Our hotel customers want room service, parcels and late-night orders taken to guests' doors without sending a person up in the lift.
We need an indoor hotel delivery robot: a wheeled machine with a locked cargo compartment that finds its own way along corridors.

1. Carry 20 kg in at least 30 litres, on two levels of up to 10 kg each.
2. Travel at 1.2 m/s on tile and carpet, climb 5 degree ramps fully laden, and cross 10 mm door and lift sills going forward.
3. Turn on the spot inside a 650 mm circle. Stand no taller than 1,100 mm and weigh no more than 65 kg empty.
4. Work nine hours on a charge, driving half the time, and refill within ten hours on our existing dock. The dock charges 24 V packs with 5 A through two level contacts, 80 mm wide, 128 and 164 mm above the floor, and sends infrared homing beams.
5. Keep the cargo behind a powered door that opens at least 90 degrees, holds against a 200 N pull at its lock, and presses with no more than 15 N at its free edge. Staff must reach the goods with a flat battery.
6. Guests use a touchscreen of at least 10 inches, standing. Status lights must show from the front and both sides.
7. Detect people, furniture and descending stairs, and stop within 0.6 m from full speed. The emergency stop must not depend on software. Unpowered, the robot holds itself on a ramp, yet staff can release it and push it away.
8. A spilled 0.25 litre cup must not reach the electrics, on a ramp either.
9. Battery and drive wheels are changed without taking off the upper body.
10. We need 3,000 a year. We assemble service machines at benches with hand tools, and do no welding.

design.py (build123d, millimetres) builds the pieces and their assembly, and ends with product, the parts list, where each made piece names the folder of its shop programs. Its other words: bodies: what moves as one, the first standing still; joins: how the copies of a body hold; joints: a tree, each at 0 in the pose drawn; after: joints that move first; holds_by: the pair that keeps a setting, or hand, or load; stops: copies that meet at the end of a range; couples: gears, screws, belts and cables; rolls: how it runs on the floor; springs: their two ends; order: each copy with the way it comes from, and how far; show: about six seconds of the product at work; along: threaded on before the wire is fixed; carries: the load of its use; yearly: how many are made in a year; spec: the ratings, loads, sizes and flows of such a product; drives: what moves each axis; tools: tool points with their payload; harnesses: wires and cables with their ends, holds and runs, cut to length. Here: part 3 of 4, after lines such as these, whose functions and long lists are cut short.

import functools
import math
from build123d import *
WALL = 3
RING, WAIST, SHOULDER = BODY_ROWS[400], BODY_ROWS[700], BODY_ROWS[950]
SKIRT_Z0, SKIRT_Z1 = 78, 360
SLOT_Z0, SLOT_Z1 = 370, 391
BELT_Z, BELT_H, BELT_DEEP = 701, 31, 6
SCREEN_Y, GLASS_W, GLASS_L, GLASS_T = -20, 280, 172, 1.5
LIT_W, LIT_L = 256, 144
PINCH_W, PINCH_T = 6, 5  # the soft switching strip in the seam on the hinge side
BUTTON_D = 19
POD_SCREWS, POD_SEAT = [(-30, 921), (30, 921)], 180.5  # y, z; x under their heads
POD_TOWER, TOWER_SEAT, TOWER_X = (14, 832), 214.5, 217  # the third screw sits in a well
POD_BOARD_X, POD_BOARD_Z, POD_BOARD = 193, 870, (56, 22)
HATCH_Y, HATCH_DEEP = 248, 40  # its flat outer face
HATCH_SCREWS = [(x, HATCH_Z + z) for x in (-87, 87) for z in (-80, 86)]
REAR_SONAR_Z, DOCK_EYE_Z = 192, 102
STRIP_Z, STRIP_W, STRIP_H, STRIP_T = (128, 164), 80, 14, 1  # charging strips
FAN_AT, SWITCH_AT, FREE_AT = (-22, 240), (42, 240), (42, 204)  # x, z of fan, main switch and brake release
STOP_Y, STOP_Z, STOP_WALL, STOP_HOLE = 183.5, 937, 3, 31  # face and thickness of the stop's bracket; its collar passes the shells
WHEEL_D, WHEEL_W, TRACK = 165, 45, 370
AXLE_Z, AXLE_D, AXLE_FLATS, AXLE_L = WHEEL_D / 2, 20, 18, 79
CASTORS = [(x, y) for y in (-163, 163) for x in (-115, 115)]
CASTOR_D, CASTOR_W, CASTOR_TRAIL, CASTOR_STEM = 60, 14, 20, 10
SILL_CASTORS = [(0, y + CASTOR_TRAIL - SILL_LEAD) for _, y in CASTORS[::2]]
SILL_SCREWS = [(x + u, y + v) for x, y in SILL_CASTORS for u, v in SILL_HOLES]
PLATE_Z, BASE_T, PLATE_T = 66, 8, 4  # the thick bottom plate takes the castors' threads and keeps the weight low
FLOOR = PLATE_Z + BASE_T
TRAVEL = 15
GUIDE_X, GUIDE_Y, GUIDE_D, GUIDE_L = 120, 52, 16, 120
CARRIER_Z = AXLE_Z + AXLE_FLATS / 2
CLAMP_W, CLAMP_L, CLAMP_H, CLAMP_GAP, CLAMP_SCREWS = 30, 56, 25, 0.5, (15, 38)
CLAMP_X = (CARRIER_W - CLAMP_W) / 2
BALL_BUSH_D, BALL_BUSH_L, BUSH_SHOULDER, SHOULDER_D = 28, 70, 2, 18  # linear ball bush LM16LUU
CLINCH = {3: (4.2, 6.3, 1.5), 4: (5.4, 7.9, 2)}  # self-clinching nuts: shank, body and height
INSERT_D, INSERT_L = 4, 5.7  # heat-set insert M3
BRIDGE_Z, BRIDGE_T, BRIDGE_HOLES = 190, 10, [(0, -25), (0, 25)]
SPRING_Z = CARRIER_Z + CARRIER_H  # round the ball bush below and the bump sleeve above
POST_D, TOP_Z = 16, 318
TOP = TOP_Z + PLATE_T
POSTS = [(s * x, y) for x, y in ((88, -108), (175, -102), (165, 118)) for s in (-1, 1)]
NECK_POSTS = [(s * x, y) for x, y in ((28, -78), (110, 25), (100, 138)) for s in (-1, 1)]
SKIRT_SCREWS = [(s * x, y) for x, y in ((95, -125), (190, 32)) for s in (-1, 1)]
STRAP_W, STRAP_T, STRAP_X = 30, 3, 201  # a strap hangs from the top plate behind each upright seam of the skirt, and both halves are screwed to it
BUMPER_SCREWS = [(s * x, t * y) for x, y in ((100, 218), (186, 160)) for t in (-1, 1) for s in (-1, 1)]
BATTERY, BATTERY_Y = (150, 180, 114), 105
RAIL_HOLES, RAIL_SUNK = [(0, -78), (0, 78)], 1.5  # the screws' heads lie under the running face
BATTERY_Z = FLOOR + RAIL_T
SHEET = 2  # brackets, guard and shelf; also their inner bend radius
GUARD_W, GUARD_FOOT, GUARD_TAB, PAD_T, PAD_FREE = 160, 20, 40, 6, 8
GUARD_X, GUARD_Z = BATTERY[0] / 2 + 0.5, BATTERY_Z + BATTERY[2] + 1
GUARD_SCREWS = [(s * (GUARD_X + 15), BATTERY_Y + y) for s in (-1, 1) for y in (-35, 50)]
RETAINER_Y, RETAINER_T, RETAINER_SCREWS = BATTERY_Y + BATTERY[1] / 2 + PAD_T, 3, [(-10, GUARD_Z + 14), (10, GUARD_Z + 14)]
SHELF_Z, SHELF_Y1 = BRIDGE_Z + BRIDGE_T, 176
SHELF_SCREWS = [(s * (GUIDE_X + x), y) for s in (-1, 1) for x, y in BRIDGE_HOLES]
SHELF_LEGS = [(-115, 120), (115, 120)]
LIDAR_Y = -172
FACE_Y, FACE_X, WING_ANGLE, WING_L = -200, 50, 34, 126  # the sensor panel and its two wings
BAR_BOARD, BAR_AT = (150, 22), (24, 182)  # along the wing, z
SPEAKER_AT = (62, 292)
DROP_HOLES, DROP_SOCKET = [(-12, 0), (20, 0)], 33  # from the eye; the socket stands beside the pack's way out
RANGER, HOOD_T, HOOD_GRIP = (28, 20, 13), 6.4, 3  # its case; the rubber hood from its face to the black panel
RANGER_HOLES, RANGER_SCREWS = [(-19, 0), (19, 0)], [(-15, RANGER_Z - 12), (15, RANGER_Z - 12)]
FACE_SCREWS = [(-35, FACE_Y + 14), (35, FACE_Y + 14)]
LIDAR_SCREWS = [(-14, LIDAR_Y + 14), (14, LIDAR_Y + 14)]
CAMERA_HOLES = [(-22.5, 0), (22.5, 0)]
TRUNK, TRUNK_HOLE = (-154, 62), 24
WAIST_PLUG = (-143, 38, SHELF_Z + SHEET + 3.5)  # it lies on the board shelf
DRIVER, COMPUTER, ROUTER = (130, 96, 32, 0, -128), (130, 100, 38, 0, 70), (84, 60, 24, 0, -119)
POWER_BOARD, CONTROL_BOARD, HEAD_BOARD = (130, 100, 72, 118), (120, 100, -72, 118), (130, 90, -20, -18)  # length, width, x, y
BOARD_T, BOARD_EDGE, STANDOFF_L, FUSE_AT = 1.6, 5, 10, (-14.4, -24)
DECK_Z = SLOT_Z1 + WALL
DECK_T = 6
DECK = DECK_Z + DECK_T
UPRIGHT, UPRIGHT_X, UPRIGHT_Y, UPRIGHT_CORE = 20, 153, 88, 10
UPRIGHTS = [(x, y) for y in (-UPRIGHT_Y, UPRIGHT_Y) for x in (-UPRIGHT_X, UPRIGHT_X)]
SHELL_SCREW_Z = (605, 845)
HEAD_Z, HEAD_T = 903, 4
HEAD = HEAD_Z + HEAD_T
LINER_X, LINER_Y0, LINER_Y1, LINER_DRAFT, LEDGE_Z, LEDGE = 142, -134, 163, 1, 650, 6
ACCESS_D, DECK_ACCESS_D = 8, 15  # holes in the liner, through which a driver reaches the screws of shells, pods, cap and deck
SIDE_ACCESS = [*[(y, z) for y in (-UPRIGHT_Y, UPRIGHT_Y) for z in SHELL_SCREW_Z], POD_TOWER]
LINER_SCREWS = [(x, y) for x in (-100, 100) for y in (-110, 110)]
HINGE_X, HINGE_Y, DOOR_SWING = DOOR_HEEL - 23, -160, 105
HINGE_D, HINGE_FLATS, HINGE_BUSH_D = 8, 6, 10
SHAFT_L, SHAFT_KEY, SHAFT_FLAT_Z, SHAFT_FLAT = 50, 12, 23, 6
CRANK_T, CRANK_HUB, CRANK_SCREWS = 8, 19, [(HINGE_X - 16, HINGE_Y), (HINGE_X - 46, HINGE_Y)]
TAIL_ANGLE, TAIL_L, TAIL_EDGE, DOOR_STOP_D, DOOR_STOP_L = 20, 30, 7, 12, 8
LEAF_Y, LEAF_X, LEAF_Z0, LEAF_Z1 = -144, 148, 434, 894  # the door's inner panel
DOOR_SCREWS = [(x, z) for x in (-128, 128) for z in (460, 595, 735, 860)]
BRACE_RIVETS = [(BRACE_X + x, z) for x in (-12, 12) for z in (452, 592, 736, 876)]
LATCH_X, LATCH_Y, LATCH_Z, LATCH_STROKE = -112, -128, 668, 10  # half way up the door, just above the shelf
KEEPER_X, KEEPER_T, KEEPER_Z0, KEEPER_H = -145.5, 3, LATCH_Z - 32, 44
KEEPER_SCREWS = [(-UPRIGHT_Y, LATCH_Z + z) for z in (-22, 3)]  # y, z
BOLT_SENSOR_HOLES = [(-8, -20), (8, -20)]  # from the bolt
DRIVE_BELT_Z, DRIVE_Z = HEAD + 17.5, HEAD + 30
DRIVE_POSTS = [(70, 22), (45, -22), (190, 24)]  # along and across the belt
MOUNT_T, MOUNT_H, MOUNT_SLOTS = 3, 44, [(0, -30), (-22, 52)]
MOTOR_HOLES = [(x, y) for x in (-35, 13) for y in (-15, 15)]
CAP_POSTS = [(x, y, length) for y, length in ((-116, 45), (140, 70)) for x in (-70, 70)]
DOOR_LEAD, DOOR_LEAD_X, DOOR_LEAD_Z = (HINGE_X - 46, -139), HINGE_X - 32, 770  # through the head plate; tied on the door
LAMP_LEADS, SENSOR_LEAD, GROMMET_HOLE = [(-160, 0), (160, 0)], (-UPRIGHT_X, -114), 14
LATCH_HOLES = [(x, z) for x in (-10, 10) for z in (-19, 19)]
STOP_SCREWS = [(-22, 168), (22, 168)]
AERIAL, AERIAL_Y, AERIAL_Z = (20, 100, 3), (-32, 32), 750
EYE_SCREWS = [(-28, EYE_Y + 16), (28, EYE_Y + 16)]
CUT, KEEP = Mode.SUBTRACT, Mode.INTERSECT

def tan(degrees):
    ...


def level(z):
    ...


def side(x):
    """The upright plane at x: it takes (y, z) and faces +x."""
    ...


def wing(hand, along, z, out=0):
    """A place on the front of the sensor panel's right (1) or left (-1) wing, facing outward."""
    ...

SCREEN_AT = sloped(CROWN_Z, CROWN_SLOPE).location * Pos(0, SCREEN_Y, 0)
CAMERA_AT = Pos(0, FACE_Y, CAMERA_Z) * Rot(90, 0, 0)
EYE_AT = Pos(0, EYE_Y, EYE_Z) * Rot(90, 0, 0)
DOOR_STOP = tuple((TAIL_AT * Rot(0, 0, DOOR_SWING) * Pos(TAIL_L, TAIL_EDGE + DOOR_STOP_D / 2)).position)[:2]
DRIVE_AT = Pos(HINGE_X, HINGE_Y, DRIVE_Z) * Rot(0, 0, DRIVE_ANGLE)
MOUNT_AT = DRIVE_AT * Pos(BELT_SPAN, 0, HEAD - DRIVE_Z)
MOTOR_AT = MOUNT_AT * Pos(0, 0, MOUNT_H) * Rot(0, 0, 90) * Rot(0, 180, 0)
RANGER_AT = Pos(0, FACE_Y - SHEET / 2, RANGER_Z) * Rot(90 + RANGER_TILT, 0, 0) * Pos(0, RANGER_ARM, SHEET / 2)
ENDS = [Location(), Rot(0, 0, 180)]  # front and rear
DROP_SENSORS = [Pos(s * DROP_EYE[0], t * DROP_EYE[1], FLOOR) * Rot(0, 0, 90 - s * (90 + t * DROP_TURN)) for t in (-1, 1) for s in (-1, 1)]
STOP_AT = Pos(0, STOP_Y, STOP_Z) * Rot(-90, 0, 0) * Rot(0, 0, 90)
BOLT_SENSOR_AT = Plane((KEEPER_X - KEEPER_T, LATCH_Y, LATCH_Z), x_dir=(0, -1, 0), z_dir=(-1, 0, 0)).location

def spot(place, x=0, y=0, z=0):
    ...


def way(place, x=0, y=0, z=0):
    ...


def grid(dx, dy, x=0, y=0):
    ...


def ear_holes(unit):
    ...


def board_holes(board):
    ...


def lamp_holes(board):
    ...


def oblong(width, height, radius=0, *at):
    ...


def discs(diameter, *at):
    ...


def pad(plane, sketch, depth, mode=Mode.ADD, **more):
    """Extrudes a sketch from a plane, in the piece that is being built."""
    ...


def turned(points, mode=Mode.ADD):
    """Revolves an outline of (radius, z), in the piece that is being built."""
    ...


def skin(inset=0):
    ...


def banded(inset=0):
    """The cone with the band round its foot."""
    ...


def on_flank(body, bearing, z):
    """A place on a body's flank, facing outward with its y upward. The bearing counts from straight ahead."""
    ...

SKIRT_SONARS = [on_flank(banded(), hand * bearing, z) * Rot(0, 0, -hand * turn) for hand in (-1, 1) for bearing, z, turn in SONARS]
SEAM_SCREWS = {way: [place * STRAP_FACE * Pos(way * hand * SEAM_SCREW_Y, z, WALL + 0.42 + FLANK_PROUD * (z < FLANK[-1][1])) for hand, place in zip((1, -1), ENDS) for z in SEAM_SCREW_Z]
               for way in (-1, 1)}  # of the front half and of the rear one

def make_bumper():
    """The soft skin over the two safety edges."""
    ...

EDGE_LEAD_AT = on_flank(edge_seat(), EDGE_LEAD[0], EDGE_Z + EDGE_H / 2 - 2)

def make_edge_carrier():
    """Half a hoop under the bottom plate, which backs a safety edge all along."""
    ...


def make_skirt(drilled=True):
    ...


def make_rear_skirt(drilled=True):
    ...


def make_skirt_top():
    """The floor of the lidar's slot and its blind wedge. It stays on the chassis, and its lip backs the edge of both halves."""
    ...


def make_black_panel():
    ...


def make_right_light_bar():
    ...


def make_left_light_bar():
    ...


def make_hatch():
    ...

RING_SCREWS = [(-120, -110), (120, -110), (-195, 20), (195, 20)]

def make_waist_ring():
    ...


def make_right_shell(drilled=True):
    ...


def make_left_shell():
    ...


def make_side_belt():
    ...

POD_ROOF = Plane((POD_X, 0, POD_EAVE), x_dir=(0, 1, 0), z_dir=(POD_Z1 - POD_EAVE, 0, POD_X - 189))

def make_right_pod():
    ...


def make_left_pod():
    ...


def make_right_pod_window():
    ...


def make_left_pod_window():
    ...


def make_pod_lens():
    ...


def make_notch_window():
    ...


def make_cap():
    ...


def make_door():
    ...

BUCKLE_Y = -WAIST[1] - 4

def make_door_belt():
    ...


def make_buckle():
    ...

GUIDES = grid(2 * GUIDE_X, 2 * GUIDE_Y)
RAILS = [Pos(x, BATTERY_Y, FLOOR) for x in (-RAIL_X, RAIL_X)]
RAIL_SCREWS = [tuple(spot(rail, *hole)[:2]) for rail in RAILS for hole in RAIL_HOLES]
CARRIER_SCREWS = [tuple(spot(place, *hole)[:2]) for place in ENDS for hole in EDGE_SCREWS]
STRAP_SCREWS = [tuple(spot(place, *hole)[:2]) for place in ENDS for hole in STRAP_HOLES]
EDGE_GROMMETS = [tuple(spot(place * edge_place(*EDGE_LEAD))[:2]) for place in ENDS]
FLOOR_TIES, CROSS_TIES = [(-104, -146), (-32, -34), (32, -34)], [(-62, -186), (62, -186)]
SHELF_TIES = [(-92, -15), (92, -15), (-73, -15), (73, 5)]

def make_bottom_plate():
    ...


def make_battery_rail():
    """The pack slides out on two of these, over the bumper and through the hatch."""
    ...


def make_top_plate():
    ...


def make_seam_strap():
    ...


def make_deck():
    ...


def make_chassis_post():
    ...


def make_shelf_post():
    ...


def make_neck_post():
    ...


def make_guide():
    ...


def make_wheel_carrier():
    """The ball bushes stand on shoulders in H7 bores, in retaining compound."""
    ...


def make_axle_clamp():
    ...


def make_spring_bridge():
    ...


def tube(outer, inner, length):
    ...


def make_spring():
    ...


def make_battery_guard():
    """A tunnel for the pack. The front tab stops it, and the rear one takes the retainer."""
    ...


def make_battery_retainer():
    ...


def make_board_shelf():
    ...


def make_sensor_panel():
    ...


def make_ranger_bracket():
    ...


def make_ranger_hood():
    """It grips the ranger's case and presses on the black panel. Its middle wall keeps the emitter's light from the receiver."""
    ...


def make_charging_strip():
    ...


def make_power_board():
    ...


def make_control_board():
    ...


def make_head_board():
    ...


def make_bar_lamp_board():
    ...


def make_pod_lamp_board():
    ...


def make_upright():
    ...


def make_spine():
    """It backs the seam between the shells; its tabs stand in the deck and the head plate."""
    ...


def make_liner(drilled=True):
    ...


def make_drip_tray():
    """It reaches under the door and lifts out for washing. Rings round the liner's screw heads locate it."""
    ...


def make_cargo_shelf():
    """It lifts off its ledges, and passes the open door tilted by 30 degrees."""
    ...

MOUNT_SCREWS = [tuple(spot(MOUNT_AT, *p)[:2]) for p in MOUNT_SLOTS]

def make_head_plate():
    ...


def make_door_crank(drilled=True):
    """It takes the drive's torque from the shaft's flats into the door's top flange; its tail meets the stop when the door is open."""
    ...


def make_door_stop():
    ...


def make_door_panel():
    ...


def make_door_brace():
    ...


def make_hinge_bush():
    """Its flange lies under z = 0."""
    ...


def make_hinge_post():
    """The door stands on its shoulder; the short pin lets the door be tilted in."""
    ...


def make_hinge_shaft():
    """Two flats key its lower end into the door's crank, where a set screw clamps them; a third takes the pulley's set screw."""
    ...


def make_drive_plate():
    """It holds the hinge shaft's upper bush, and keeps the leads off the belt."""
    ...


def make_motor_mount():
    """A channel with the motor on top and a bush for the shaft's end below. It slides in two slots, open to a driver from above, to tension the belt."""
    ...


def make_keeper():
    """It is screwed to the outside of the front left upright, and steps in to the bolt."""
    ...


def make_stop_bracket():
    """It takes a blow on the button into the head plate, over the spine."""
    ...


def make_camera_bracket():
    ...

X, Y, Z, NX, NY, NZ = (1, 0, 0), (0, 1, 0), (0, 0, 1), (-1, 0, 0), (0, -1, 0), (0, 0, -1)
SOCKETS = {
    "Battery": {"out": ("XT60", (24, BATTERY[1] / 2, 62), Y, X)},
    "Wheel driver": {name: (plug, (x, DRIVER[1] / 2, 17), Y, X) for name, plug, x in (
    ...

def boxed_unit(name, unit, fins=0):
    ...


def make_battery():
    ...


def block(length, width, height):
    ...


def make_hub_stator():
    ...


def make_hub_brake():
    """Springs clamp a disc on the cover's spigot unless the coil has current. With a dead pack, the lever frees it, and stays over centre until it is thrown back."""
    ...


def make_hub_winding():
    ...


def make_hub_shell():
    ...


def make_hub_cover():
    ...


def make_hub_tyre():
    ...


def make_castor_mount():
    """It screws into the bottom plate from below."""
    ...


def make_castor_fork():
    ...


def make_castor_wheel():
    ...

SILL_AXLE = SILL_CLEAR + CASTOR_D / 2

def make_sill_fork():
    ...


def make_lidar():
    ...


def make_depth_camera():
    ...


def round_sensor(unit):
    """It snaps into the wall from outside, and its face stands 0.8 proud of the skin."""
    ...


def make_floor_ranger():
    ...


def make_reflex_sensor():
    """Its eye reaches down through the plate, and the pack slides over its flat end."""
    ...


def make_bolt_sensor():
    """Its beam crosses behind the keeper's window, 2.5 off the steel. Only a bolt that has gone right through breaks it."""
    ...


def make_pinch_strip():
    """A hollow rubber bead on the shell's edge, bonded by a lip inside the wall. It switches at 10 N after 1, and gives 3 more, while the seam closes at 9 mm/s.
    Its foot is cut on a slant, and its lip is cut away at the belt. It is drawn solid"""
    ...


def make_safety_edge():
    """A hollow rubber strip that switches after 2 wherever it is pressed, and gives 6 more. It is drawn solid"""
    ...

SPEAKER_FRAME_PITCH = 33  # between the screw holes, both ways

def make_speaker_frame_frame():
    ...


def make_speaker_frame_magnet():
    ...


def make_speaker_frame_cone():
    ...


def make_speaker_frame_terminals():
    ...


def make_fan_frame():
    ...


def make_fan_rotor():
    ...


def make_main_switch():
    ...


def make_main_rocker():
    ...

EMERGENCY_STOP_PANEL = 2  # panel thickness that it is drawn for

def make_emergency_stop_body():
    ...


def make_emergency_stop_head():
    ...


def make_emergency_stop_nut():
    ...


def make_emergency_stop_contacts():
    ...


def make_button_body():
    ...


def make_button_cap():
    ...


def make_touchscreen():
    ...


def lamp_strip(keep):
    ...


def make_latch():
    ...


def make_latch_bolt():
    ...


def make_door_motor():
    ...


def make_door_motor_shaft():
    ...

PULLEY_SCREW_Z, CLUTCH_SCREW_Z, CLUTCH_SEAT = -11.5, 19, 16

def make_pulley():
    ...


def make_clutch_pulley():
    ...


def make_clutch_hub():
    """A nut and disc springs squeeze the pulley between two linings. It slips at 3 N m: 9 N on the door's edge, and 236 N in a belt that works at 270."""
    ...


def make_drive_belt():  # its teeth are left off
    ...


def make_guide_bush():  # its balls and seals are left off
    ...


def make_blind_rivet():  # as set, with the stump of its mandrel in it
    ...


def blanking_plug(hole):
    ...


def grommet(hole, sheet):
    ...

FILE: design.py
def hexagon(flats):
    with BuildSketch() as sketch:
        RegularPolygon(flats / 2, 6, major_radius=False)
    return sketch.sketch


def nut(thread, flats, height):
    with BuildPart() as piece:
        pad(Plane.XY, hexagon(flats) - discs(thread), height)
    return piece.part


def clinch_nut(thread):
    shank, body, height = CLINCH[thread]
    with BuildPart() as piece:
        turned([(thread / 2, -0.9), (shank / 2, -0.9), (shank / 2, 0), (body / 2, 0), (body / 2, height), (thread / 2, height)])
    return piece.part


def spacer(thread, length):
    with BuildPart() as piece:
        pad(Plane.XY, hexagon(1.5 * thread + 1), length)
        pad(Plane.XY, discs(thread), -6)
        pad(level(length), discs(thread), -9, CUT)
    return piece.part


@functools.cache
def screw(name):
    """A screw by its standard and size, such as ISO4762 M6x16."""
    standard, size = name.split()
    d, length = map(float, size.lstrip("M").split("x"))
    r, tip = d / 2, [(0, -length), (0.38 * d, -length), (d / 2, 0.12 * d - length)]
    if standard == "ISO4762":
        rim, high = 0.75 * d + 0.5, d
        head = [(r, 0), (rim, 0), (rim, 0.9 * d), (0.9 * rim, d)]
    elif standard == "ISO7380":
        rim, high = min(0.95 * d, 5.25), 0.55 * d
        head = [(r, 0), (rim, 0), (rim, 0.15 * high), (0.9 * rim, 0.4 * high), (0.41 * rim, high)]
    elif standard == "ISO10642":
        high, head = 0, [(r, -0.62 * d), (1.12 * d, 0)]
    elif standard == "ISO4026":
        high, head = 0, [(r, 0)]
    else:
        rim, high = 0.95 * d, 0.83 * d
        tip, head = [(0, -length), (0.1 * d, -length), (r, 0.8 * d - length)], [(r, 0), (rim, 0), (rim, 0.48 * d), (0.65 * rim, high)]
    with BuildPart() as piece:
        turned(tip + head + [(0, high)])
        pad(level(high), hexagon(0.8 * d if standard == "ISO4762" else 0.6 * d), -0.45 * d, CUT)
    return piece.part


# ================================================================ places
HANDS = (-1, 1)
HERE, FLIP, FORWARD, BACKWARD = Location(), Rot(0, 180, 0), Rot(90, 0, 0), Rot(-90, 0, 0)


def down(points, z, place=HERE):
    """Places for screws that are driven downward, with their heads on z."""
    return [place * Pos(p[0], p[1], z) for p in points]


def up(points, z, place=HERE):
    return [p * FLIP for p in down(points, z, place)]


def outward(x, points):
    """Places for screws that are driven outward, into the left shell and into the right one."""
    return [Pos(hand * x, y, z) * Rot(0, -90 * hand, 0) for hand in HANDS for y, z in points]


WHEELS = [place * Pos(TRACK / 2, 0, AXLE_Z) * Rot(0, 90, 0) for place in ENDS[::-1]]
CARRIERS = [place * Pos(GUIDE_X, 0, CARRIER_Z) for place in ENDS[::-1]]
CLAMPS = [carrier * Pos(CLAMP_X, 0, -CLAMP_H - CLAMP_GAP) for carrier in CARRIERS]
BAR_BOARDS = [wing(hand, *BAR_AT, STANDOFF_L - SHEET) * Rot(0, 0, 90) for hand in HANDS]
POD_BOARDS = [Rot(0, 0, 90 * hand) * Pos(0, -POD_BOARD_X, POD_BOARD_Z) * FORWARD for hand in HANDS]
SPEAKERS = [wing(hand, *SPEAKER_AT) for hand in HANDS]
BELT_SIDES = [Pos(0, 0, 2 * BELT_Z) * FLIP, HERE]
PULLEY_AT, CLUTCH_AT = Pos(HINGE_X, HINGE_Y, DRIVE_BELT_Z), MOUNT_AT * Pos(0, 0, DRIVE_BELT_Z - HEAD) * Rot(0, 0, 90)
SET_SCREWS = [PULLEY_AT * Pos(0, 0, PULLEY_SCREW_Z), CLUTCH_AT * Pos(0, 0, CLUTCH_SCREW_Z), Pos(HINGE_X, HINGE_Y, LEAF_Z1 + CRANK_T / 2)]
WALL_PLUGS = [*[Pos(hand * (LINER_X - WALL - (y - LINER_Y0) * tan(LINER_DRAFT) - LEDGE * (z < LEDGE_Z)), y, z) * Rot(0, 0, hand * LINER_DRAFT) * Rot(0, -90 * hand, 0)
                for hand in HANDS for y, z in SIDE_ACCESS],
              *[Pos(x, y, HEAD_Z - 4 - WALL - 2 * (y - LINER_Y0) * tan(LINER_DRAFT)) * Rot(180 - 2 * LINER_DRAFT, 0, 0) for x, y, _ in CAP_POSTS]]
CAP_SEATS = [Pos(x, y, HEAD + length) * FLIP for x, y, length in CAP_POSTS]
BUTTON_AT, LATCH_AT = Pos(0, BUCKLE_Y, BELT_Z) * FORWARD, Pos(LATCH_X, LEAF_Y, LATCH_Z)
FAN_PLACE, SWITCH_PLACE = Pos(FAN_AT[0], HATCH_Y - WALL, FAN_AT[1]) * FORWARD, Pos(SWITCH_AT[0], HATCH_Y, SWITCH_AT[1]) * BACKWARD
FREE_PLACE = Pos(FREE_AT[0], HATCH_Y, FREE_AT[1]) * BACKWARD
AERIALS = [Pos((y - LINER_Y0) * tan(LINER_DRAFT) - LINER_X, y, AERIAL_Z) * Rot(0, 0, -90 - LINER_DRAFT) * FORWARD for y in AERIAL_Y]  # on the liner, behind the left shell
STANDOFFS = [*down(board_holes(POWER_BOARD) + board_holes(CONTROL_BOARD), SHELF_Z), *down(board_holes(HEAD_BOARD), HEAD_Z),
             *[p for board in BAR_BOARDS for p in down(lamp_holes(BAR_BOARD), -STANDOFF_L, board)]]
UNITS = {
    "Battery": [Pos(0, BATTERY_Y, BATTERY_Z)], "Wheel driver": [Pos(*DRIVER[3:], FLOOR)], "Computer": [Pos(*COMPUTER[3:], TOP)],
    "Router": [Pos(*ROUTER[3:], TOP_Z) * FLIP], "Lidar": [Pos(0, LIDAR_Y, TOP)], "Depth camera": [CAMERA_AT, EYE_AT], "Floor ranger": [RANGER_AT],
    "Sonar": [*SKIRT_SONARS, Pos(0, HATCH_Y, REAR_SONAR_Z) * BACKWARD * Rot(0, 0, 90)], "Dock eye": [Pos(0, HATCH_Y, DOCK_EYE_Z) * BACKWARD * Rot(0, 0, 150)],
    "Reflex sensor": DROP_SENSORS, "Bolt sensor": [BOLT_SENSOR_AT], "Door motor": [MOTOR_AT], "Touchscreen": [SCREEN_AT]}
# Screws by their job: the standard part and its places. Machine screws have a thread-locking patch, which their names leave out
SCREWS = {
    "Carrier screw": ("ISO7380 M4x10", up(CARRIER_SCREWS, PLATE_Z - WALL)),
    "Bumper screw": ("ISO7380 M4x10", down(BUMPER_SCREWS, SKIRT_Z0)),
    "Foot screw": ("ISO4762 M6x20", up(POSTS + SHELF_LEGS + GUIDES, PLATE_Z)),
    "Sill screw": ("ISO7380 M5x10", up(SILL_SCREWS, PLATE_Z - 3)),
    "Ranger screw": ("ISO7380 M3x6", down(RANGER_HOLES, 2, RANGER_AT) + [Pos(x, FACE_Y - SHEET, z) * FORWARD for x, z in RANGER_SCREWS]),
    "Sensor screw": ("ISO7380 M3x6", [p for unit in UNITS["Reflex sensor"] for p in down(DROP_HOLES, 2, unit)]),
    "Clamp screw": ("ISO4762 M6x40", [p for clamp in CLAMPS for p in up(grid(*CLAMP_SCREWS), 0, clamp)]),
    "Bridge screw": ("ISO4762 M6x16", down(GUIDES, SHELF_Z)),
    "Rail screw": ("ISO10642 M4x10", down(RAIL_SCREWS, BATTERY_Z - RAIL_SUNK)),
    "Retainer screw": ("ISO7380 M4x8", [Pos(x, RETAINER_Y + RETAINER_T, z) * BACKWARD for x, z in RETAINER_SCREWS]),
    "Guard screw": ("ISO7380 M4x8", down(GUARD_SCREWS, FLOOR + SHEET)),
    "Driver screw": ("ISO7380 M4x8", down(ear_holes(DRIVER), FLOOR + SHEET)),
    "Router screw": ("ISO7380 M4x6", up(ear_holes(ROUTER), TOP_Z - SHEET)),
    "Computer screw": ("ISO7380 M4x6", down(ear_holes(COMPUTER), TOP + SHEET)),
    "Shelf screw": ("ISO7380 M4x10", down(SHELF_SCREWS, SHELF_Z + SHEET)),
    "Shelf post screw": ("ISO7380 M6x12", down(SHELF_LEGS, SHELF_Z + SHEET)),
    "Board screw": ("ISO7380 M3x6", [p * Pos(0, 0, STANDOFF_L + BOARD_T) for p in STANDOFFS]),
    "Panel screw": ("ISO7380 M4x8", down(FACE_SCREWS, FLOOR + SHEET)),
    "Panel top screw": ("ISO7380 M4x8", down(FACE_SCREWS, TOP)),
    "Camera screw": ("ISO7380 M3x6", [p for unit in UNITS["Depth camera"] for p in up(CAMERA_HOLES, -SHEET, unit)]),
    "Speaker screw": ("ISO7380 M3x5", [p for speaker in SPEAKERS for p in down(grid(SPEAKER_FRAME_PITCH, SPEAKER_FRAME_PITCH), 0.8, speaker)]),
    "Lidar screw": ("ISO7380 M3x10", up(LIDAR_SCREWS, TOP_Z)),
    "Neck screw": ("ISO4762 M6x16", up(NECK_POSTS, TOP_Z)),
    "Top plate screw": ("ISO4762 M6x16", down(POSTS, TOP)),
    "Skirt screw": ("ISO7380 M4x10", down(SKIRT_SCREWS, SLOT_Z0)),
    "Strap screw": ("ISO7380 M4x8", down(STRAP_SCREWS, TOP + STRAP_T)),
    "Seam screw": ("ISO7380 M4x8", SEAM_SCREWS[-1] + SEAM_SCREWS[1]),
    "Hatch screw": ("TAPPING 3.5x13", [Pos(x, HATCH_Y, z) * BACKWARD for x, z in HATCH_SCREWS]),
    "Fan screw": ("TAPPING 4.2x13", up(grid(50, 50), -WALL, FAN_PLACE)),
    "Ring screw": ("ISO7380 M4x8", up(RING_SCREWS, SLOT_Z1)),
    "Upright screw": ("ISO7380 M5x16", up(UPRIGHTS + [(HINGE_X, HINGE_Y)], DECK_Z)),
    "Deck screw": ("ISO10642 M6x16", down(NECK_POSTS, DECK)),
    "Shell screw": ("TAPPING 3.5x25", outward(UPRIGHT_X - UPRIGHT_CORE / 2, [(y, z) for y in (-UPRIGHT_Y, UPRIGHT_Y) for z in SHELL_SCREW_Z])),
    "Pod screw": ("TAPPING 3.5x16", outward(POD_SEAT, POD_SCREWS)),
    "Tower screw": ("TAPPING 3.5x13", outward(TOWER_SEAT, [POD_TOWER])),
    "Pod board screw": ("TAPPING 2.9x9.5", [p for board in POD_BOARDS for p in down(lamp_holes(POD_BOARD), BOARD_T, board)]),
    "Liner screw": ("ISO7380 M4x8", down(LINER_SCREWS, DECK + WALL)),

    "Door screw": ("TAPPING 3.5x13", [Pos(x, LEAF_Y, z) * BACKWARD for x, z in DOOR_SCREWS]),
    "Crank screw": ("ISO10642 M4x12", down(CRANK_SCREWS, LEAF_Z1 + CRANK_T)),
    "Door stop screw": ("ISO7380 M6x12", down([DOOR_STOP], HEAD)),
    "Latch screw": ("ISO7380 M3x6", [LATCH_AT * Pos(x, 2, z) * BACKWARD for x, z in LATCH_HOLES]),
    "Head plate screw": ("ISO7380 M5x12", down(UPRIGHTS, HEAD)),
    "Keeper screw": ("ISO7380 M4x20", up(KEEPER_SCREWS, 0, side(-UPRIGHT_X - UPRIGHT / 2 - KEEPER_T).location)),
    "Bolt sensor screw": ("ISO7380 M3x5", down(BOLT_SENSOR_HOLES, 2, BOLT_SENSOR_AT)),
    "Stop screw": ("ISO7380 M4x10", down(STOP_SCREWS, HEAD + STOP_WALL)),
    "Bracket screw": ("ISO7380 M4x8", down(EYE_SCREWS, HEAD + SHEET)),
    "Motor screw": ("ISO7380 M4x10", down(MOTOR_HOLES, MOUNT_T, MOTOR_AT)),
    "Tension screw": ("ISO7380 M4x10", down(MOUNT_SCREWS, HEAD + MOUNT_T)),
    "Drive plate screw": ("ISO7380 M4x8", down(DRIVE_POSTS, SHEET, DRIVE_AT)),
    "Set screw": ("ISO4026 M4x5", [p * Pos(0, HINGE_FLATS / 2 + 5, 0) * BACKWARD for p in SET_SCREWS]),
    "Cap release screw": ("ISO4762 M3x10", up(CAP_POSTS, HEAD_Z)),
}


def placed(piece, places):
    return [place * piece for place in places]


def screws(job):
    return placed(screw(SCREWS[job][0]), SCREWS[job][1])


if __name__ == "__main__":
    assembly = Compound(children=[
        HERE * make_bottom_plate(),  # Bottom plate-1
        HERE * make_bumper(),  # Bumper-1
        *placed(make_castor_mount(), down(CASTORS, PLATE_Z)),  # Castor mount
        *placed(make_castor_fork(), down(CASTORS, PLATE_Z)),  # Castor fork
        *placed(make_castor_wheel(), [Pos(x + 15.1 * hand, y + CASTOR_TRAIL, CASTOR_D / 2) * Rot(0, 90, 0) for x, y in CASTORS for hand in HANDS]),  # Castor wheel
        *placed(make_sill_fork(), down(SILL_CASTORS, PLATE_Z)),  # Sill fork
        *placed(make_castor_wheel(), [Pos(x + 15.1 * hand, y, SILL_AXLE) * Rot(0, 90, 0) for x, y in SILL_CASTORS for hand in HANDS]),  # Sill wheel
        *placed(make_edge_carrier(), ENDS),  # Edge carrier
        *placed(make_safety_edge(), ENDS),  # Safety edge
        *placed(grommet(GROMMET_HOLE, BASE_T), down(EDGE_GROMMETS, PLATE_Z + BASE_T / 2)),  # Floor grommet
        *placed(make_reflex_sensor(), UNITS["Reflex sensor"]),  # Reflex sensor
        *placed(make_hub_stator(), WHEELS),  # Hub stator
        *placed(make_hub_winding(), WHEELS),  # Hub winding
        *placed(make_hub_brake(), WHEELS),  # Hub brake
        *placed(make_hub_shell(), WHEELS),  # Hub shell
        *placed(make_hub_cover(), WHEELS),  # Hub cover
        *placed(tube(120, 114, 18), [wheel * Pos(0, 0, -10) for wheel in WHEELS]),  # Hub magnets
        *placed(tube(32, AXLE_D + 0.04, 7), [wheel * Pos(0, 0, z) for wheel in WHEELS for z in (-19, 10)]),  # Hub bearing
        *placed(make_hub_tyre(), WHEELS),  # Tyre
        *placed(make_wheel_carrier(), CARRIERS),  # Wheel carrier
        *placed(make_axle_clamp(), CLAMPS),  # Axle clamp
        *placed(make_guide(), down(GUIDES, FLOOR)),  # Guide
        *placed(make_guide_bush(), down(GUIDES, CARRIER_Z + BUSH_SHOULDER)),  # Guide bush
        *placed(tube(30, GUIDE_D - 0.4, CARRIER_Z - TRAVEL - FLOOR), down(GUIDES, FLOOR)),  # Rebound washer
        *placed(tube(BALL_BUSH_D, GUIDE_D - 0.4, BRIDGE_Z - TRAVEL - BALL_BUSH_L - BUSH_SHOULDER - CARRIER_Z), up(GUIDES, BRIDGE_Z)),  # Bump sleeve
        *placed(make_spring(), down(GUIDES, SPRING_Z)),  # Spring
        *placed(make_spring_bridge(), [carrier * Pos(0, 0, BRIDGE_Z - CARRIER_Z) for carrier in CARRIERS]),  # Spring bridge
        *placed(make_chassis_post(), down(POSTS, FLOOR)),  # Chassis post
        *placed(make_shelf_post(), down(SHELF_LEGS, FLOOR)),  # Shelf post
        *placed(make_battery(), UNITS["Battery"]),  # Battery
        Pos(0, RETAINER_Y - PAD_T, GUARD_Z - 22) * BACKWARD * block(36, 36, PAD_FREE),  # Battery pad-1
        *placed(make_battery_rail(), RAILS),  # Battery rail
        HERE * make_battery_retainer(),  # Battery retainer-1
        HERE * make_battery_guard(),  # Battery guard-1
        *placed(boxed_unit("Router", ROUTER), UNITS["Router"]),  # Router
        *placed(boxed_unit("Wheel driver", DRIVER, 15), UNITS["Wheel driver"]),  # Wheel driver
        *placed(boxed_unit("Computer", COMPUTER, 15), UNITS["Computer"]),  # Computer
        HERE * make_board_shelf(),  # Board shelf-1
        *placed(tube(4.2, 3, STANDOFF_L), STANDOFFS),  # Standoff
        Pos(*POWER_BOARD[2:], SHELF_Z + STANDOFF_L) * make_power_board(),  # Power board-1
        Pos(*CONTROL_BOARD[2:], SHELF_Z + STANDOFF_L) * make_control_board(),  # Control board-1
        *placed(clinch_nut(4), [Pos(x, RETAINER_Y - SHEET, z) * FORWARD for x, z in RETAINER_SCREWS]),  # Retainer nut
        *placed(clinch_nut(3), [p * Pos(0, 0, -2 * SHEET) * FLIP for p in SCREWS["Ranger screw"][1]]),  # Ranger nut
        *placed(clinch_nut(3), [p for speaker in SPEAKERS for p in up(grid(SPEAKER_FRAME_PITCH, SPEAKER_FRAME_PITCH), -SHEET, speaker)]),  # Speaker nut
        *placed(clinch_nut(3), [LATCH_AT * Pos(x, -SHEET, z) * FORWARD for x, z in LATCH_HOLES]),  # Latch nut
        *placed(clinch_nut(4), up(FACE_SCREWS, TOP_Z - SHEET)),  # Panel nut
        HERE * make_sensor_panel(),  # Sensor panel-1
        *placed(make_bar_lamp_board(), BAR_BOARDS),  # Bar lamp board
        *placed(make_depth_camera(), UNITS["Depth camera"]),  # Depth camera
        *placed(make_speaker_frame_frame(), SPEAKERS),  # Speaker
        *placed(make_speaker_frame_magnet(), SPEAKERS),  # Speaker magnet
        *placed(make_speaker_frame_cone(), SPEAKERS),  # Speaker cone
        *placed(make_speaker_frame_terminals(), SPEAKERS),  # Speaker terminals
        *placed(round_sensor("Sonar"), UNITS["Sonar"]),  # Sonar
        *placed(round_sensor("Dock eye"), UNITS["Dock eye"]),  # Dock eye
        HERE * make_ranger_bracket(),  # Ranger bracket-1
        RANGER_AT * make_floor_ranger(),  # Floor ranger-1
        RANGER_AT * Pos(0, 0, RANGER[2]) * make_ranger_hood(),  # Ranger hood-1
        HERE * make_top_plate(),  # Top plate-1
        *placed(make_lidar(), UNITS["Lidar"]),  # Lidar
        *placed(make_neck_post(), down(NECK_POSTS, TOP)),  # Neck post
        *placed(spacer(4, SLOT_Z0 - WALL - TOP), down(SKIRT_SCREWS, TOP)),  # Skirt spacer
        HERE * make_skirt(),  # Skirt-1
        HERE * make_rear_skirt(),  # Rear skirt-1
        HERE * make_skirt_top(),  # Skirt top-1
        *placed(make_seam_strap(), ENDS),  # Seam strap
        HERE * make_black_panel(),  # Black panel-1
        HERE * make_left_light_bar(),  # Left light bar-1
        HERE * make_right_light_bar(),  # Right light bar-1
        HERE * make_hatch(),  # Hatch-1
        *placed(make_charging_strip(), [Pos(0, HATCH_Y, z) * BACKWARD for z in STRIP_Z]),  # Charging strip
        FAN_PLACE * make_fan_frame(),  # Fan frame-1
        FAN_PLACE * make_fan_rotor(),  # Fan rotor-1
        SWITCH_PLACE * make_main_switch(),  # Main switch-1
        SWITCH_PLACE * make_main_rocker(),  # Main rocker-1
        FREE_PLACE * make_main_switch(),  # Release switch-1
        FREE_PLACE * make_main_rocker(),  # Release rocker-1
        HERE * make_waist_ring(),  # Waist ring-1
        HERE * make_deck(),  # Deck-1
        *placed(make_upright(), down(UPRIGHTS, DECK)),  # Upright
        HERE * make_spine(),  # Spine-1
        HERE * make_left_shell(),  # Left shell-1
        HERE * make_right_shell(),  # Right shell-1
        HERE * make_pinch_strip(),  # Pinch strip-1
        *placed(lamp_strip(oblong(200, 350, 0, (108, 25))), BELT_SIDES),  # Side lamp strip
        *placed(make_side_belt(), BELT_SIDES),  # Side belt
        HERE * make_left_pod(),  # Left pod-1
        HERE * make_right_pod(),  # Right pod-1
        HERE * make_left_pod_window(),  # Left pod window-1
        HERE * make_right_pod_window(),  # Right pod window-1
        *placed(make_pod_lens(), [Rot(0, 0, turn) * POD_ROOF.offset(-1.5).location for turn in (180, 0)]),  # Pod lens
        *placed(make_pod_lamp_board(), POD_BOARDS),  # Pod lamp board
        HERE * make_notch_window(),  # Notch window-1
        HERE * make_liner(),  # Liner-1
        *placed(block(*AERIAL), AERIALS),  # Aerial
        *placed(blanking_plug(ACCESS_D), WALL_PLUGS),  # Wall plug
        *placed(blanking_plug(DECK_ACCESS_D), down(NECK_POSTS, DECK + WALL)),  # Floor plug
        HERE * make_drip_tray(),  # Drip tray-1
        HERE * make_cargo_shelf(),  # Cargo shelf-1
        HERE * make_door(),  # Door-1
        HERE * make_door_panel(),  # Door panel-1
        HERE * make_door_brace(),  # Door brace-1
        *placed(make_blind_rivet(), [Pos(x, LEAF_Y, z) * BACKWARD for x, z in BRACE_RIVETS]),  # Brace rivet
        *placed(lamp_strip(oblong(128, 60, 0, (86, -160))), BELT_SIDES),  # Door lamp strip
        HERE * make_door_crank(),  # Door crank-1
        *placed(clinch_nut(4), up(CRANK_SCREWS, LEAF_Z1 - SHEET)),  # Crank nut
        Pos(*DOOR_STOP, HEAD_Z - DOOR_STOP_L) * make_door_stop(),  # Door stop-1
        HERE * make_door_belt(),  # Door belt-1
        HERE * make_buckle(),  # Buckle-1
        BUTTON_AT * make_button_body(),  # Button body-1
        BUTTON_AT * make_button_cap(),  # Button cap-1
        Pos(0, BELT_DEEP + WALL - WAIST[1] + 0.1, BELT_Z) * BACKWARD * nut(BUTTON_D, 22, 3),  # Button nut-1
        Pos(-140, LEAF_Y, 780) * BACKWARD * block(10, 60, 1.5 * (LINER_Y0 - LEAF_Y)),  # Door cushion-1
        LATCH_AT * make_latch(),  # Latch-1
        LATCH_AT * make_latch_bolt(),  # Latch bolt-1
        Pos(HINGE_X, HINGE_Y, DECK) * make_hinge_post(),  # Hinge post-1
        *placed(make_hinge_bush(), [Pos(HINGE_X, HINGE_Y, z) * turn for z, turn in ((LEAF_Z0, HERE), (HEAD, FLIP), (DRIVE_Z, HERE))]),  # Hinge bush
        MOUNT_AT * Pos(0, 0, MOUNT_T) * FLIP * make_hinge_bush(),  # Hinge bush-4
        Pos(HINGE_X, HINGE_Y, LEAF_Z1 + CRANK_T - SHAFT_KEY) * make_hinge_shaft(),  # Hinge shaft-1
        HERE * make_head_plate(),  # Head plate-1
        *placed(clinch_nut(4), up(STOP_SCREWS + EYE_SCREWS + MOUNT_SCREWS, HEAD_Z)),  # Head nut
        *placed(grommet(GROMMET_HOLE, HEAD_T), down([DOOR_LEAD, *LAMP_LEADS, SENSOR_LEAD], HEAD_Z + HEAD_T / 2)),  # Grommet
        Pos(DOOR_LEAD_X, LEAF_Y - SHEET / 2, DOOR_LEAD_Z - 30) * FORWARD * grommet(GROMMET_HOLE, SHEET),  # Door grommet-1
        *placed(grommet(TRUNK_HOLE, PLATE_T), [Pos(*TRUNK, z + PLATE_T / 2) for z in (TOP_Z, HEAD_Z)]),  # Trunk grommet
        Pos(*TRUNK, DECK_Z + DECK_T / 2) * grommet(TRUNK_HOLE, DECK_T),  # Deck grommet-1
        HERE * make_keeper(),  # Keeper-1
        BOLT_SENSOR_AT * make_bolt_sensor(),  # Bolt sensor-1
        HERE * make_stop_bracket(),  # Stop bracket-1
        HERE * make_camera_bracket(),  # Camera bracket-1
        Pos(*HEAD_BOARD[2:], HEAD_Z + STANDOFF_L) * make_head_board(),  # Head board-1
        *placed(spacer(4, DRIVE_Z - HEAD), down(DRIVE_POSTS, HEAD - DRIVE_Z, DRIVE_AT)),  # Drive spacer
        DRIVE_AT * make_drive_plate(),  # Drive plate-1
        MOUNT_AT * make_motor_mount(),  # Motor mount-1
        MOTOR_AT * make_door_motor(),  # Door motor-1
        MOTOR_AT * make_door_motor_shaft(),  # Door motor shaft-1
        PULLEY_AT * make_pulley(),  # Pulley-1
        CLUTCH_AT * make_clutch_hub(),  # Clutch hub-1
        CLUTCH_AT * make_clutch_pulley(),  # Clutch pulley-1
        DRIVE_AT * Pos(0, 0, DRIVE_BELT_Z - DRIVE_Z) * make_drive_belt(),  # Drive belt-1
        STOP_AT * make_emergency_stop_body(),  # Stop body-1
        STOP_AT * make_emergency_stop_head(),  # Stop head-1
        STOP_AT * Pos(0, 0, EMERGENCY_STOP_PANEL - STOP_WALL) * make_emergency_stop_nut(),  # Stop nut-1
        STOP_AT * make_emergency_stop_contacts(),  # Stop contacts-1
        *placed(spacer(3, CAP_POSTS[0][2]), CAP_SEATS[:2]),  # Front cap spacer
        *placed(spacer(3, CAP_POSTS[2][2]), CAP_SEATS[2:]),  # Rear cap spacer
        *placed(tube(INSERT_D, 3, -INSERT_L), CAP_SEATS),  # Cap insert
        HERE * make_cap(),  # Cap-1
        SCREEN_AT * make_touchscreen(),  # Touchscreen-1
        SCREEN_AT * Pos(0, 0, -GLASS_T) * block(LIT_W, LIT_L, GLASS_T),  # Display-1
        *screws("Carrier screw"),  # Carrier screw
        *screws("Bumper screw"),  # Bumper screw
        *screws("Foot screw"),  # Foot screw
        *screws("Sill screw"),  # Sill screw
        *screws("Ranger screw"),  # Ranger screw
        *screws("Sensor screw"),  # Sensor screw
        *screws("Clamp screw"),  # Clamp screw
        *screws("Bridge screw"),  # Bridge screw
        *screws("Rail screw"),  # Rail screw
        *screws("Retainer screw"),  # Retainer screw
        *screws("Guard screw"),  # Guard screw
        *screws("Driver screw"),  # Driver screw
        *screws("Router screw"),  # Router screw
        *screws("Computer screw"),  # Computer screw
        *screws("Shelf screw"),  # Shelf screw
        *screws("Shelf post screw"),  # Shelf post screw
        *screws("Board screw"),  # Board screw
        *screws("Panel screw"),  # Panel screw
        *screws("Panel top screw"),  # Panel top screw
        *screws("Camera screw"),  # Camera screw
        *screws("Speaker screw"),  # Speaker screw
        *screws("Lidar screw"),  # Lidar screw
        *screws("Neck screw"),  # Neck screw
        *screws("Top plate screw"),  # Top plate screw
        *screws("Skirt screw"),  # Skirt screw
        *screws("Strap screw"),  # Strap screw
        *screws("Seam screw"),  # Seam screw
        *screws("Hatch screw"),  # Hatch screw
        *screws("Fan screw"),  # Fan screw
        *screws("Ring screw"),  # Ring screw
        *screws("Upright screw"),  # Upright screw
        *screws("Deck screw"),  # Deck screw
        *screws("Shell screw"),  # Shell screw
        *screws("Pod screw"),  # Pod screw
        *screws("Tower screw"),  # Tower screw
        *screws("Pod board screw"),  # Pod board screw
        *screws("Liner screw"),  # Liner screw
        *screws("Door screw"),  # Door screw
        *screws("Crank screw"),  # Crank screw
        *screws("Door stop screw"),  # Door stop screw
        *screws("Latch screw"),  # Latch screw
        *screws("Head plate screw"),  # Head plate screw
        *screws("Keeper screw"),  # Keeper screw
        *screws("Bolt sensor screw"),  # Bolt sensor screw
        *screws("Stop screw"),  # Stop screw
        *screws("Bracket screw"),  # Bracket screw
        *screws("Motor screw"),  # Motor screw
        *screws("Tension screw"),  # Tension screw
        *screws("Drive plate screw"),  # Drive plate screw
        *screws("Set screw"),  # Set screw
        *screws("Cap release screw"),  # Cap release screw
    ])


# ================================================================ wiring
# Sockets of the boards: the JST family, then the net on each pin.
LINK_PINS, TRUNK_PINS = "+12V GND PACK_SENSE DOCK_SENSE STOP_SENSE DRIVE_SENSE DRIVE_ON", "XH +24V SAFE_24V GND GND STOP_FEED STOP_BACK"


def sensor_pins(*signals):
    return " ".join(f"+5V {signal} GND" for signal in signals)


POWER_SOCKETS = {"J3": "XH KEY_FEED KEY_BACK FREE_FEED FREE", "J4": "VH DOCK GND", "J5": "VH PC_12V GND GND", "J6": "PH AUX GND", "J7": "PH AUX GND",
                 "J8": "PH " + LINK_PINS.replace("+12V", "AUX"), "J9": TRUNK_PINS, "J10": "XH ENABLE GND STOP_BACK", "J11": "XH BRAKE GND", "J12": "XH BRAKE GND"}
CONTROL_SOCKETS = {"J1": "PH " + LINK_PINS, "J2": "PH CANH CANL GND", "J3": "PH CANH CANL GND AUDIO", "J4": "PH CANH CANL GND",
                   "J5": "XH +12V LAMP SPK_P SPK_N", "J6": "XH +12V LAMP SPK_P SPK_N",
                   "J7": f"PH {sensor_pins('DROP1', 'DROP2')} EDGE1 GND +5V RANGE RANGE_SET GND",
                   "J8": "PH " + sensor_pins("SONAR1", "SONAR2", "SONAR3"), "J9": "PH " + sensor_pins("SONAR4", "SONAR5", "SONAR6"),
                   "J10": f"PH {sensor_pins('DROP3', 'DROP4')} EDGE2 GND", "J11": "PH " + sensor_pins("SONAR7", "BEACON")}
HEAD_SOCKETS = {"J1": TRUNK_PINS, "J2": "PH CANH CANL GND", "J3": "XH +12V GND TX RX", "J4": "PH DOOR_A DOOR_B +5V GND HALL_A HALL_B",
                "J5": "XH STOP_FEED STOP_BACK +24V SAFE_24V GND", "J6": "PH LED_12V LAMP LED_12V LAMP", "J7": "PH LED_12V LAMP LED_12V LAMP PINCH GND GND",
                "J8": "PH BOLT_24V LATCH BUTTON GND LED_12V LAMP LED_12V LAMP LED_12V LAMP", "J9": "XH +5V SHUT GND"}
LAMP_SOCKETS = {"J1": "PH +12V LAMP"}
COLOURS = {"+24V": "orange", "SAFE_24V": "violet", "ENABLE": "violet", "BRAKE": "brown", "+12V": "yellow", "AUX": "yellow", "+5V": "red", "PACK": "red", "DRIVE": "red", "DOCK": "red", "GND": "black",
           "BOLT_24V": "orange", "PC_12V": "yellow", "LED_12V": "yellow", "CANH": "yellow", "CANL": "green", "LAMP": "blue", "U": "yellow", "V": "green", "W": "blue"}


def on_board(board, ref, k=1, **more):
    return {"board": f"{board} board-{k}", "ref": ref, **more}


def on_unit(unit, socket, k=1, **more):
    plug, mouth, out, row = SOCKETS[unit][socket]
    return end(f"{unit}-{k}", plug, UNITS[unit][k - 1], mouth, out, row, **more)


def end(copy, by, place, at, out, row, **more):
    return {"on": copy, "by": by, "at": spot(place, *at), "out": way(place, *out), "row": way(place, *row), **more}


def tie(copy, at, along=Y, **more):
    return {"tie": copy, "at": list(at), "along": along, **more}


def tape(copy, at, along):
    return {"by": "tape", "on": copy, "at": list(at), "along": along}


def wires(size, amps, start, finish, nets):
    """One wire for each net, on pins that count up from the two that are named; "-" passes over a pin."""
    (a, m), (b, n) = start.split("."), finish.split(".")
    return [[net, f"{a}.{int(m) + k}", f"{b}.{int(n) + k}", f"{size} {COLOURS.get(net.split('>')[0], 'white')}", amps] for k, net in enumerate(nets.split()) if net != "-"]


def link(name, after, start, finish, route, size, amps, nets, cover="twisted", **holds):
    return {"name": name, "after": after, "ends": {"a": start, "b": finish}, "holds": holds, "runs": [{"via": ["a", *route, "b"], "cover": cover}],
            "wires": wires(size, amps, "a.1", "b.1", nets)}


def patch_lead(name, after, start, finish, route, kind, amps, **holds):
    return {"name": name, "after": after, "ends": {"a": start, "b": finish}, "holds": holds, "runs": [["a", *route, "b"]],
            "cables": [{"kind": kind, "d": 3.6, "from": "a", "to": "b", "amps": amps}]}


def motor_lead(k, hand):
    return {"name": f"Wheel motor {k}", "after": "Driver screw-4",
            "ends": {"motor": end(f"Hub stator-{k}", "lead", WHEELS[k - 1], (0, 0, -AXLE_L), NZ, Y, pitch=1.1),
                     "phases": on_unit("Wheel driver", f"phases {k}"), "sensors": on_unit("Wheel driver", f"sensors {k}"),
                     "brake": on_board("Power", f"J{10 + k}", after="Board screw-8", keyed="both brake sockets are alike")},
            "holds": {"tie": tie("Bottom plate-1", (*FLOOR_TIES[k], FLOOR + 3.7)),
                      "roof": {**tape("Battery guard-1", (35 + 6 * hand, 36, GUARD_Z + SHEET + 1.3), Y), "after": "Board screw-8"}},
            "runs": [{"via": ["motor", 110, [hand * 50, 4, AXLE_Z + 4], "tie"], "cover": "braid"}, ["tie", 49, "phases"], ["tie", 50, "sensors"],
                     {"via": ["tie", 188 - 8 * hand, [hand * 30, -48, 105], [30 + 6 * hand, -5, 185], "roof", 130, [70, 60, 245], "brake"], "cover": "twisted"}],
            "wires": wires("AWG18 silicone", 7, "motor.1", "phases.1", "U V W") + wires("AWG28 silicone", 0.05, "motor.4", "sensors.1", "+5V GND HU HV HW A B")
            + wires("AWG24 silicone", 0.6, "motor.11", "brake.1", "BRAKE GND")}


def wing_harness(k, hand, feed):
    return {"name": f"Wing {k}", "after": "Panel screw-2",
            "ends": {"board": on_board("Control", f"J{4 + k}", keyed="both sockets are alike"), "lamp": on_board("Bar lamp", "J1", k),
                     "speaker": end(f"Speaker terminals-{k}", "solder", SPEAKERS[k - 1], (0, -17, -9.5), (0, -0.5, -0.87), X, pitch=6)},
            "holds": {"tie": tie("Board shelf-1", (*SHELF_TIES[k - 1], SHELF_Z + 4)), "fork": {"at": [hand * 104, -75, 212], "along": Y}},
            "runs": [{"via": ["board", *feed, "tie", 65, "fork"], "cover": "braid"}, ["fork", 135, [hand * 104, -112, 210], [hand * 72, -160, 192], "lamp"],
                     ["fork", 115, [hand * 104, -115, 235], "speaker"]],
            "wires": wires("AWG26", 0.12, "board.1", "lamp.1", "+12V LAMP") + wires("AWG26", 0.4, "board.3", "speaker.1", "SPK_P SPK_N")}


def sonar_loom(k, hand, feed, **holds):
    """It is taped inside the skirt's front half on the bench, and plugged in before the rear half goes on."""
    riser, *places = [on_flank(banded(), hand * bearing, z) for bearing, z in SKIRT_TAPES]
    points = [spot(place, z=-WALL - 2.5) for place in places]
    numbers, (x, y) = range(3 * k - 2, 3 * k + 1), POSTS[3 + k]
    holds["post"] = tie(f"Chassis post-{4 + k}", (x + hand * 7, y + 7, 272), Z)
    return {"name": f"Sonars {k}", "after": "Sonar-6",
            "ends": {"board": on_board("Control", f"J{7 + k}", after="Seam screw-4", keyed="by the reach of its lead"),
                     **{name: on_unit("Sonar", "out", n, keyed="by the reach of its lead") for name, n in zip(("low", "high", "flank"), numbers)}},
            "holds": {"riser": tape("Skirt-1", spot(riser, z=-WALL - 1.5), way(riser, hand * 0.5, 0.87)),
                      **{f"tape{n}": tape("Skirt-1", point, way(place, x=1)) for n, (place, point) in enumerate(zip(places, points))},
                      **{name: {**hold, "after": "Seam screw-4"} for name, hold in holds.items()}},
            "runs": [["low", 72, "riser", 100, "tape0"], ["high", 52, "tape0"], ["flank", 55, "tape1"], ["tape0", round(1.06 * math.dist(*points)), "tape1"],
                     {"via": ["tape1", 203 + 8 * hand, [hand * 212, 0, 280 - 16 * hand], [hand * 185, 105, 272 - 24 * hand], "post", *feed, "board"], "cover": "braid"}],
            "wires": [w for pin, name, n in zip((1, 4, 7), ("low", "high", "flank"), numbers) for w in wires("AWG28", 0.03, f"board.{pin}", f"{name}.1", sensor_pins(f"SONAR{n}"))]}


def edge_end(k):
    return end(f"Safety edge-{k}", "lead", ENDS[k - 1] * EDGE_LEAD_AT, (0, 0, 0), NZ, X, pitch=1.5)


def edge_way(k):
    return [100, [*EDGE_GROMMETS[k - 1], FLOOR + 6], [*EDGE_GROMMETS[k - 1], PLATE_Z - 4]]


def floor_wires(k):
    return (wires("AWG28", 0.03, "board.1", "left drop.1", sensor_pins(f"DROP{2 * k - 1}")) + wires("AWG28", 0.03, "board.4", "right drop.1", sensor_pins(f"DROP{2 * k}"))
            + wires("AWG28", 0.01, "board.7", "edge.1", f"EDGE{k} GND"))


def side_lamps(k, hand, name, feed, **holds):
    return {"name": f"{name} lamps", "after": f"Tower screw-{k}",
            "ends": {"board": on_board("Head", f"J{5 + k}", after="Drive plate screw-3", keyed="both sockets are alike"), "pod": on_board("Pod lamp", "J1", k),
                     "strip": end(f"Side lamp strip-{k}", "lead", BELT_SIDES[k - 1], (WAIST[0] - BELT_DEEP, 0, BELT_Z), NX, Z, pitch=3)},
            "holds": {"fork": {"at": [hand * 160, 0, HEAD_Z - 10], "along": Z}, "wall": tape(f"{name} shell-1", (hand * 174.8, 0, 780), Z), **holds},
            "runs": [{"via": ["board", *feed, "fork"], "cover": "sleeve"}, ["fork", 38, "pod"], ["fork", 120, "wall", 95, [hand * 156, 0, 722], "strip"]],
            "wires": wires("AWG26", 0.03, "board.1", "pod.1", "LED_12V>+12V LAMP") + wires("AWG26", 0.2, "board.3", "strip.1", "LED_12V LAMP")}


def with_pinch_strip(loom):
    """The strip's lead runs along the right shell, and joins that side's lamp leads."""
    start, corner = (on_flank(skin(), bearing, 875) for bearing in (44.5, 58))
    return {**loom, "ends": {**loom["ends"], "pinch": end("Pinch strip-1", "lead", start, (0, 0, -PINCH_T), (0.9, 0, -0.44), Y, pitch=1.5)},
            "holds": {**loom["holds"], "corner": tape("Right shell-1", spot(corner, z=-WALL - 1.3), way(corner, x=1))},
            "runs": [*loom["runs"], ["pinch", 55, "corner", 130, [168, -20, 872], "fork"]], "wires": loom["wires"] + wires("AWG26", 0.01, "board.5", "pinch.1", "PINCH GND")}


def trunk_wires(power, bus):
    """From the two board plugs that are named to the plug at the waist."""
    return (wires("AWG22", 2, f"{power}.1", "waist.1", "+24V") + wires("AWG22", 1, f"{power}.2", "waist.2", "SAFE_24V GND GND STOP_FEED STOP_BACK")
            + wires("AWG26", 0.05, f"{bus}.1", "waist.7", "CANH CANL GND"))


def waist_plug(out, **more):
    return {"on": "Board shelf-1", "by": "Micro-Fit 2x5", "at": list(WAIST_PLUG), "out": out, "row": Y, **more}

# Rails: the 24 V 40 Ah pack feeds a 25 A fuse and the main relay, which the rocker pulls in; the dock charges it with 5 A through two diodes.
#   24 V, 14 A (30 A peak), through the drive relay: wheel driver. The control board watches the rail behind it.
#   24 V, 3 A: the brake relay's two poles, and up the trunk the stop button and the head board's 12 V, 3 A for screen and lamps (1 A fuse).
#   SAFE_24V, 1.8 A, from the stop button's second contact: door motor, latch (1 A fuse), and back down the trunk the wheel driver's precharge.
#   STOP_BACK, behind both contacts: the coils of drive relay and brake relay, and the wheel driver's quick-stop input. When either contact opens, the motors brake
#     at 1.5 m/s2 (480 from 1.2 m/s; the empty robot stays on its castors), and a capacitor holds both relays for that second: stop category 1.
#   ENABLE and BRAKE, 1.2 A, from the brake relay: the wheel driver's enable input, and both brakes. It always falls with the drive relay; DRIVE_ON low drops both at once.
#   FREE, 2 A fuse, from ahead of the main relay: the release rocker frees both brakes for pushing, also with the stop pressed or the robot off, and locks both relays out.
#   12 V, 5 A, from the power board: through 3 A the computer, and through 2 A the router, the fan and the control board with its light bars.
#   5 V, 1 A and 3.3 V on control board and head board: sensors, encoder, amplifier, controllers. Lidar and cameras run on USB.
# Hub motors, Hall sensors and encoders: wheel driver; brakes: power board (Wheel motor 1, 2). Speakers and light bars: control board (Wing 1, 2).
# Safety edges, drop sensors and floor ranger: control board (Front floor, Rear floor). Sonars and dock eye: control board (Sonars 1, 2, Hatch sensors).
# Fan, both rockers, charging strips: power board (Hatch). Door motor and encoder: head board's bridge (Door motor). Latch and button: head board (Door).
# Stop button: both contacts on the head board (Stop), and on down Trunk and Base trunk. Bolt sensor and pinch strip: head board (Door sensor, Right lamps).
# The upper body parts from the base at the waist plug, the computer's RJ45 and the router's two SMA sockets.
SKIRT_TAPES = [(39, 230), (56, 282), (80, 296)]  # bearing, z
TAB_Y = BATTERY_Y - BATTERY[1] / 2 - SHEET
HARNESSES = [
    motor_lead(1, -1), motor_lead(2, 1),
    link("Battery", "Retainer screw-2", on_unit("Battery", "out", keyed="by gender"), on_board("Power", "J1", keyed="by gender"),
         [280, [24, 226, 175], [26, 205, 232], [28, 150, 262], [50, 95, 268]], "AWG14 silicone", 18, "GND PACK", "ties"),
    link("Driver power", "Board screw-8", on_unit("Wheel driver", "power", keyed="by gender"), on_board("Power", "J2", keyed="by gender"), [135, "tab", 122],
         "AWG14 silicone", 14, "GND DRIVE", "ties", tab=tape("Battery guard-1", (0, TAB_Y - 4, GUARD_Z - 12), Z)),
    link("Driver enable", "Board screw-8", on_unit("Wheel driver", "enable"), on_board("Power", "J10"), [145, "tab", 180], "AWG22", 0.05, "ENABLE GND STOP_BACK",
         tab=tape("Battery guard-1", (14, TAB_Y - 2, GUARD_Z - 12), Z)),
    link("Driver bus", "Board screw-8", on_unit("Wheel driver", "bus"), on_board("Control", "J2", keyed="both bus sockets are alike"), [145, "tab", 120],
         "AWG26", 0.05, "CANH CANL GND", tab=tape("Battery guard-1", (-14, TAB_Y - 1.5, GUARD_Z - 12), Z)),
    link("Board link", "Board screw-8", on_board("Power", "J8", keyed="pin for pin, so it fits either way"), on_board("Control", "J1"), [60, [-2, 146, 240]], "AWG26", 0.6, "AUX>" + LINK_PINS, "ties"),
    link("Router power", "Panel top screw-2", on_board("Power", "J6", keyed="both 12 V sockets are alike"), on_unit("Router", "power"), [105, "tie", 160], "AWG26", 0.35, "AUX GND",
         tie=tie("Board shelf-1", (*SHELF_TIES[3], SHELF_Z + 3.2))),
    wing_harness(1, -1, [110]), wing_harness(2, 1, [280, [0, 62, 285], [84, 48, 272]]),
    {"name": "Front floor", "after": "Panel screw-2",
     "ends": {"board": on_board("Control", "J7", fitted_in_place=True), "left drop": on_unit("Reflex sensor", "out", 1), "right drop": on_unit("Reflex sensor", "out", 2),
              "edge": edge_end(1), "ranger": on_unit("Floor ranger", "out")},
     "holds": {"shelf": tie("Board shelf-1", (*SHELF_TIES[2], SHELF_Z + 4.5)), "floor": tie("Bottom plate-1", (*FLOOR_TIES[0], FLOOR + 2.5)),
               "left": tie("Bottom plate-1", (*CROSS_TIES[0], FLOOR + 2.3), X), "right": tie("Bottom plate-1", (*CROSS_TIES[1], FLOOR + 1.6), X),
               "corner": tape("Bottom plate-1", (150, -148, FLOOR + 1.2), (0.8, 0.6, 0)), "post": tie("Chassis post-1", (POSTS[0][0] - POST_D / 2 - 2, POSTS[0][1], 150), Z)},
     "runs": [{"via": ["board", 110, "shelf", 145, [-82, -85, 205], "post", 95, "floor", 72, [-92, -182, 78], "left"], "cover": "braid"},
              ["left", 130, [0, -190, 84], "right"], ["left", 70, [-52, -196, 88], [-72, -204, 98], "left drop"], ["left", 150, [-46, -200, 88], [-15, -212, 135], "ranger"],
              ["right", 50, [82, -188, 92], "right drop"], ["right", 110, [125, -174, 77], "corner", *edge_way(1), "edge"]],
     "wires": floor_wires(1) + wires("AWG28", 0.1, "board.9", "ranger.1", "+5V RANGE RANGE_SET GND")},
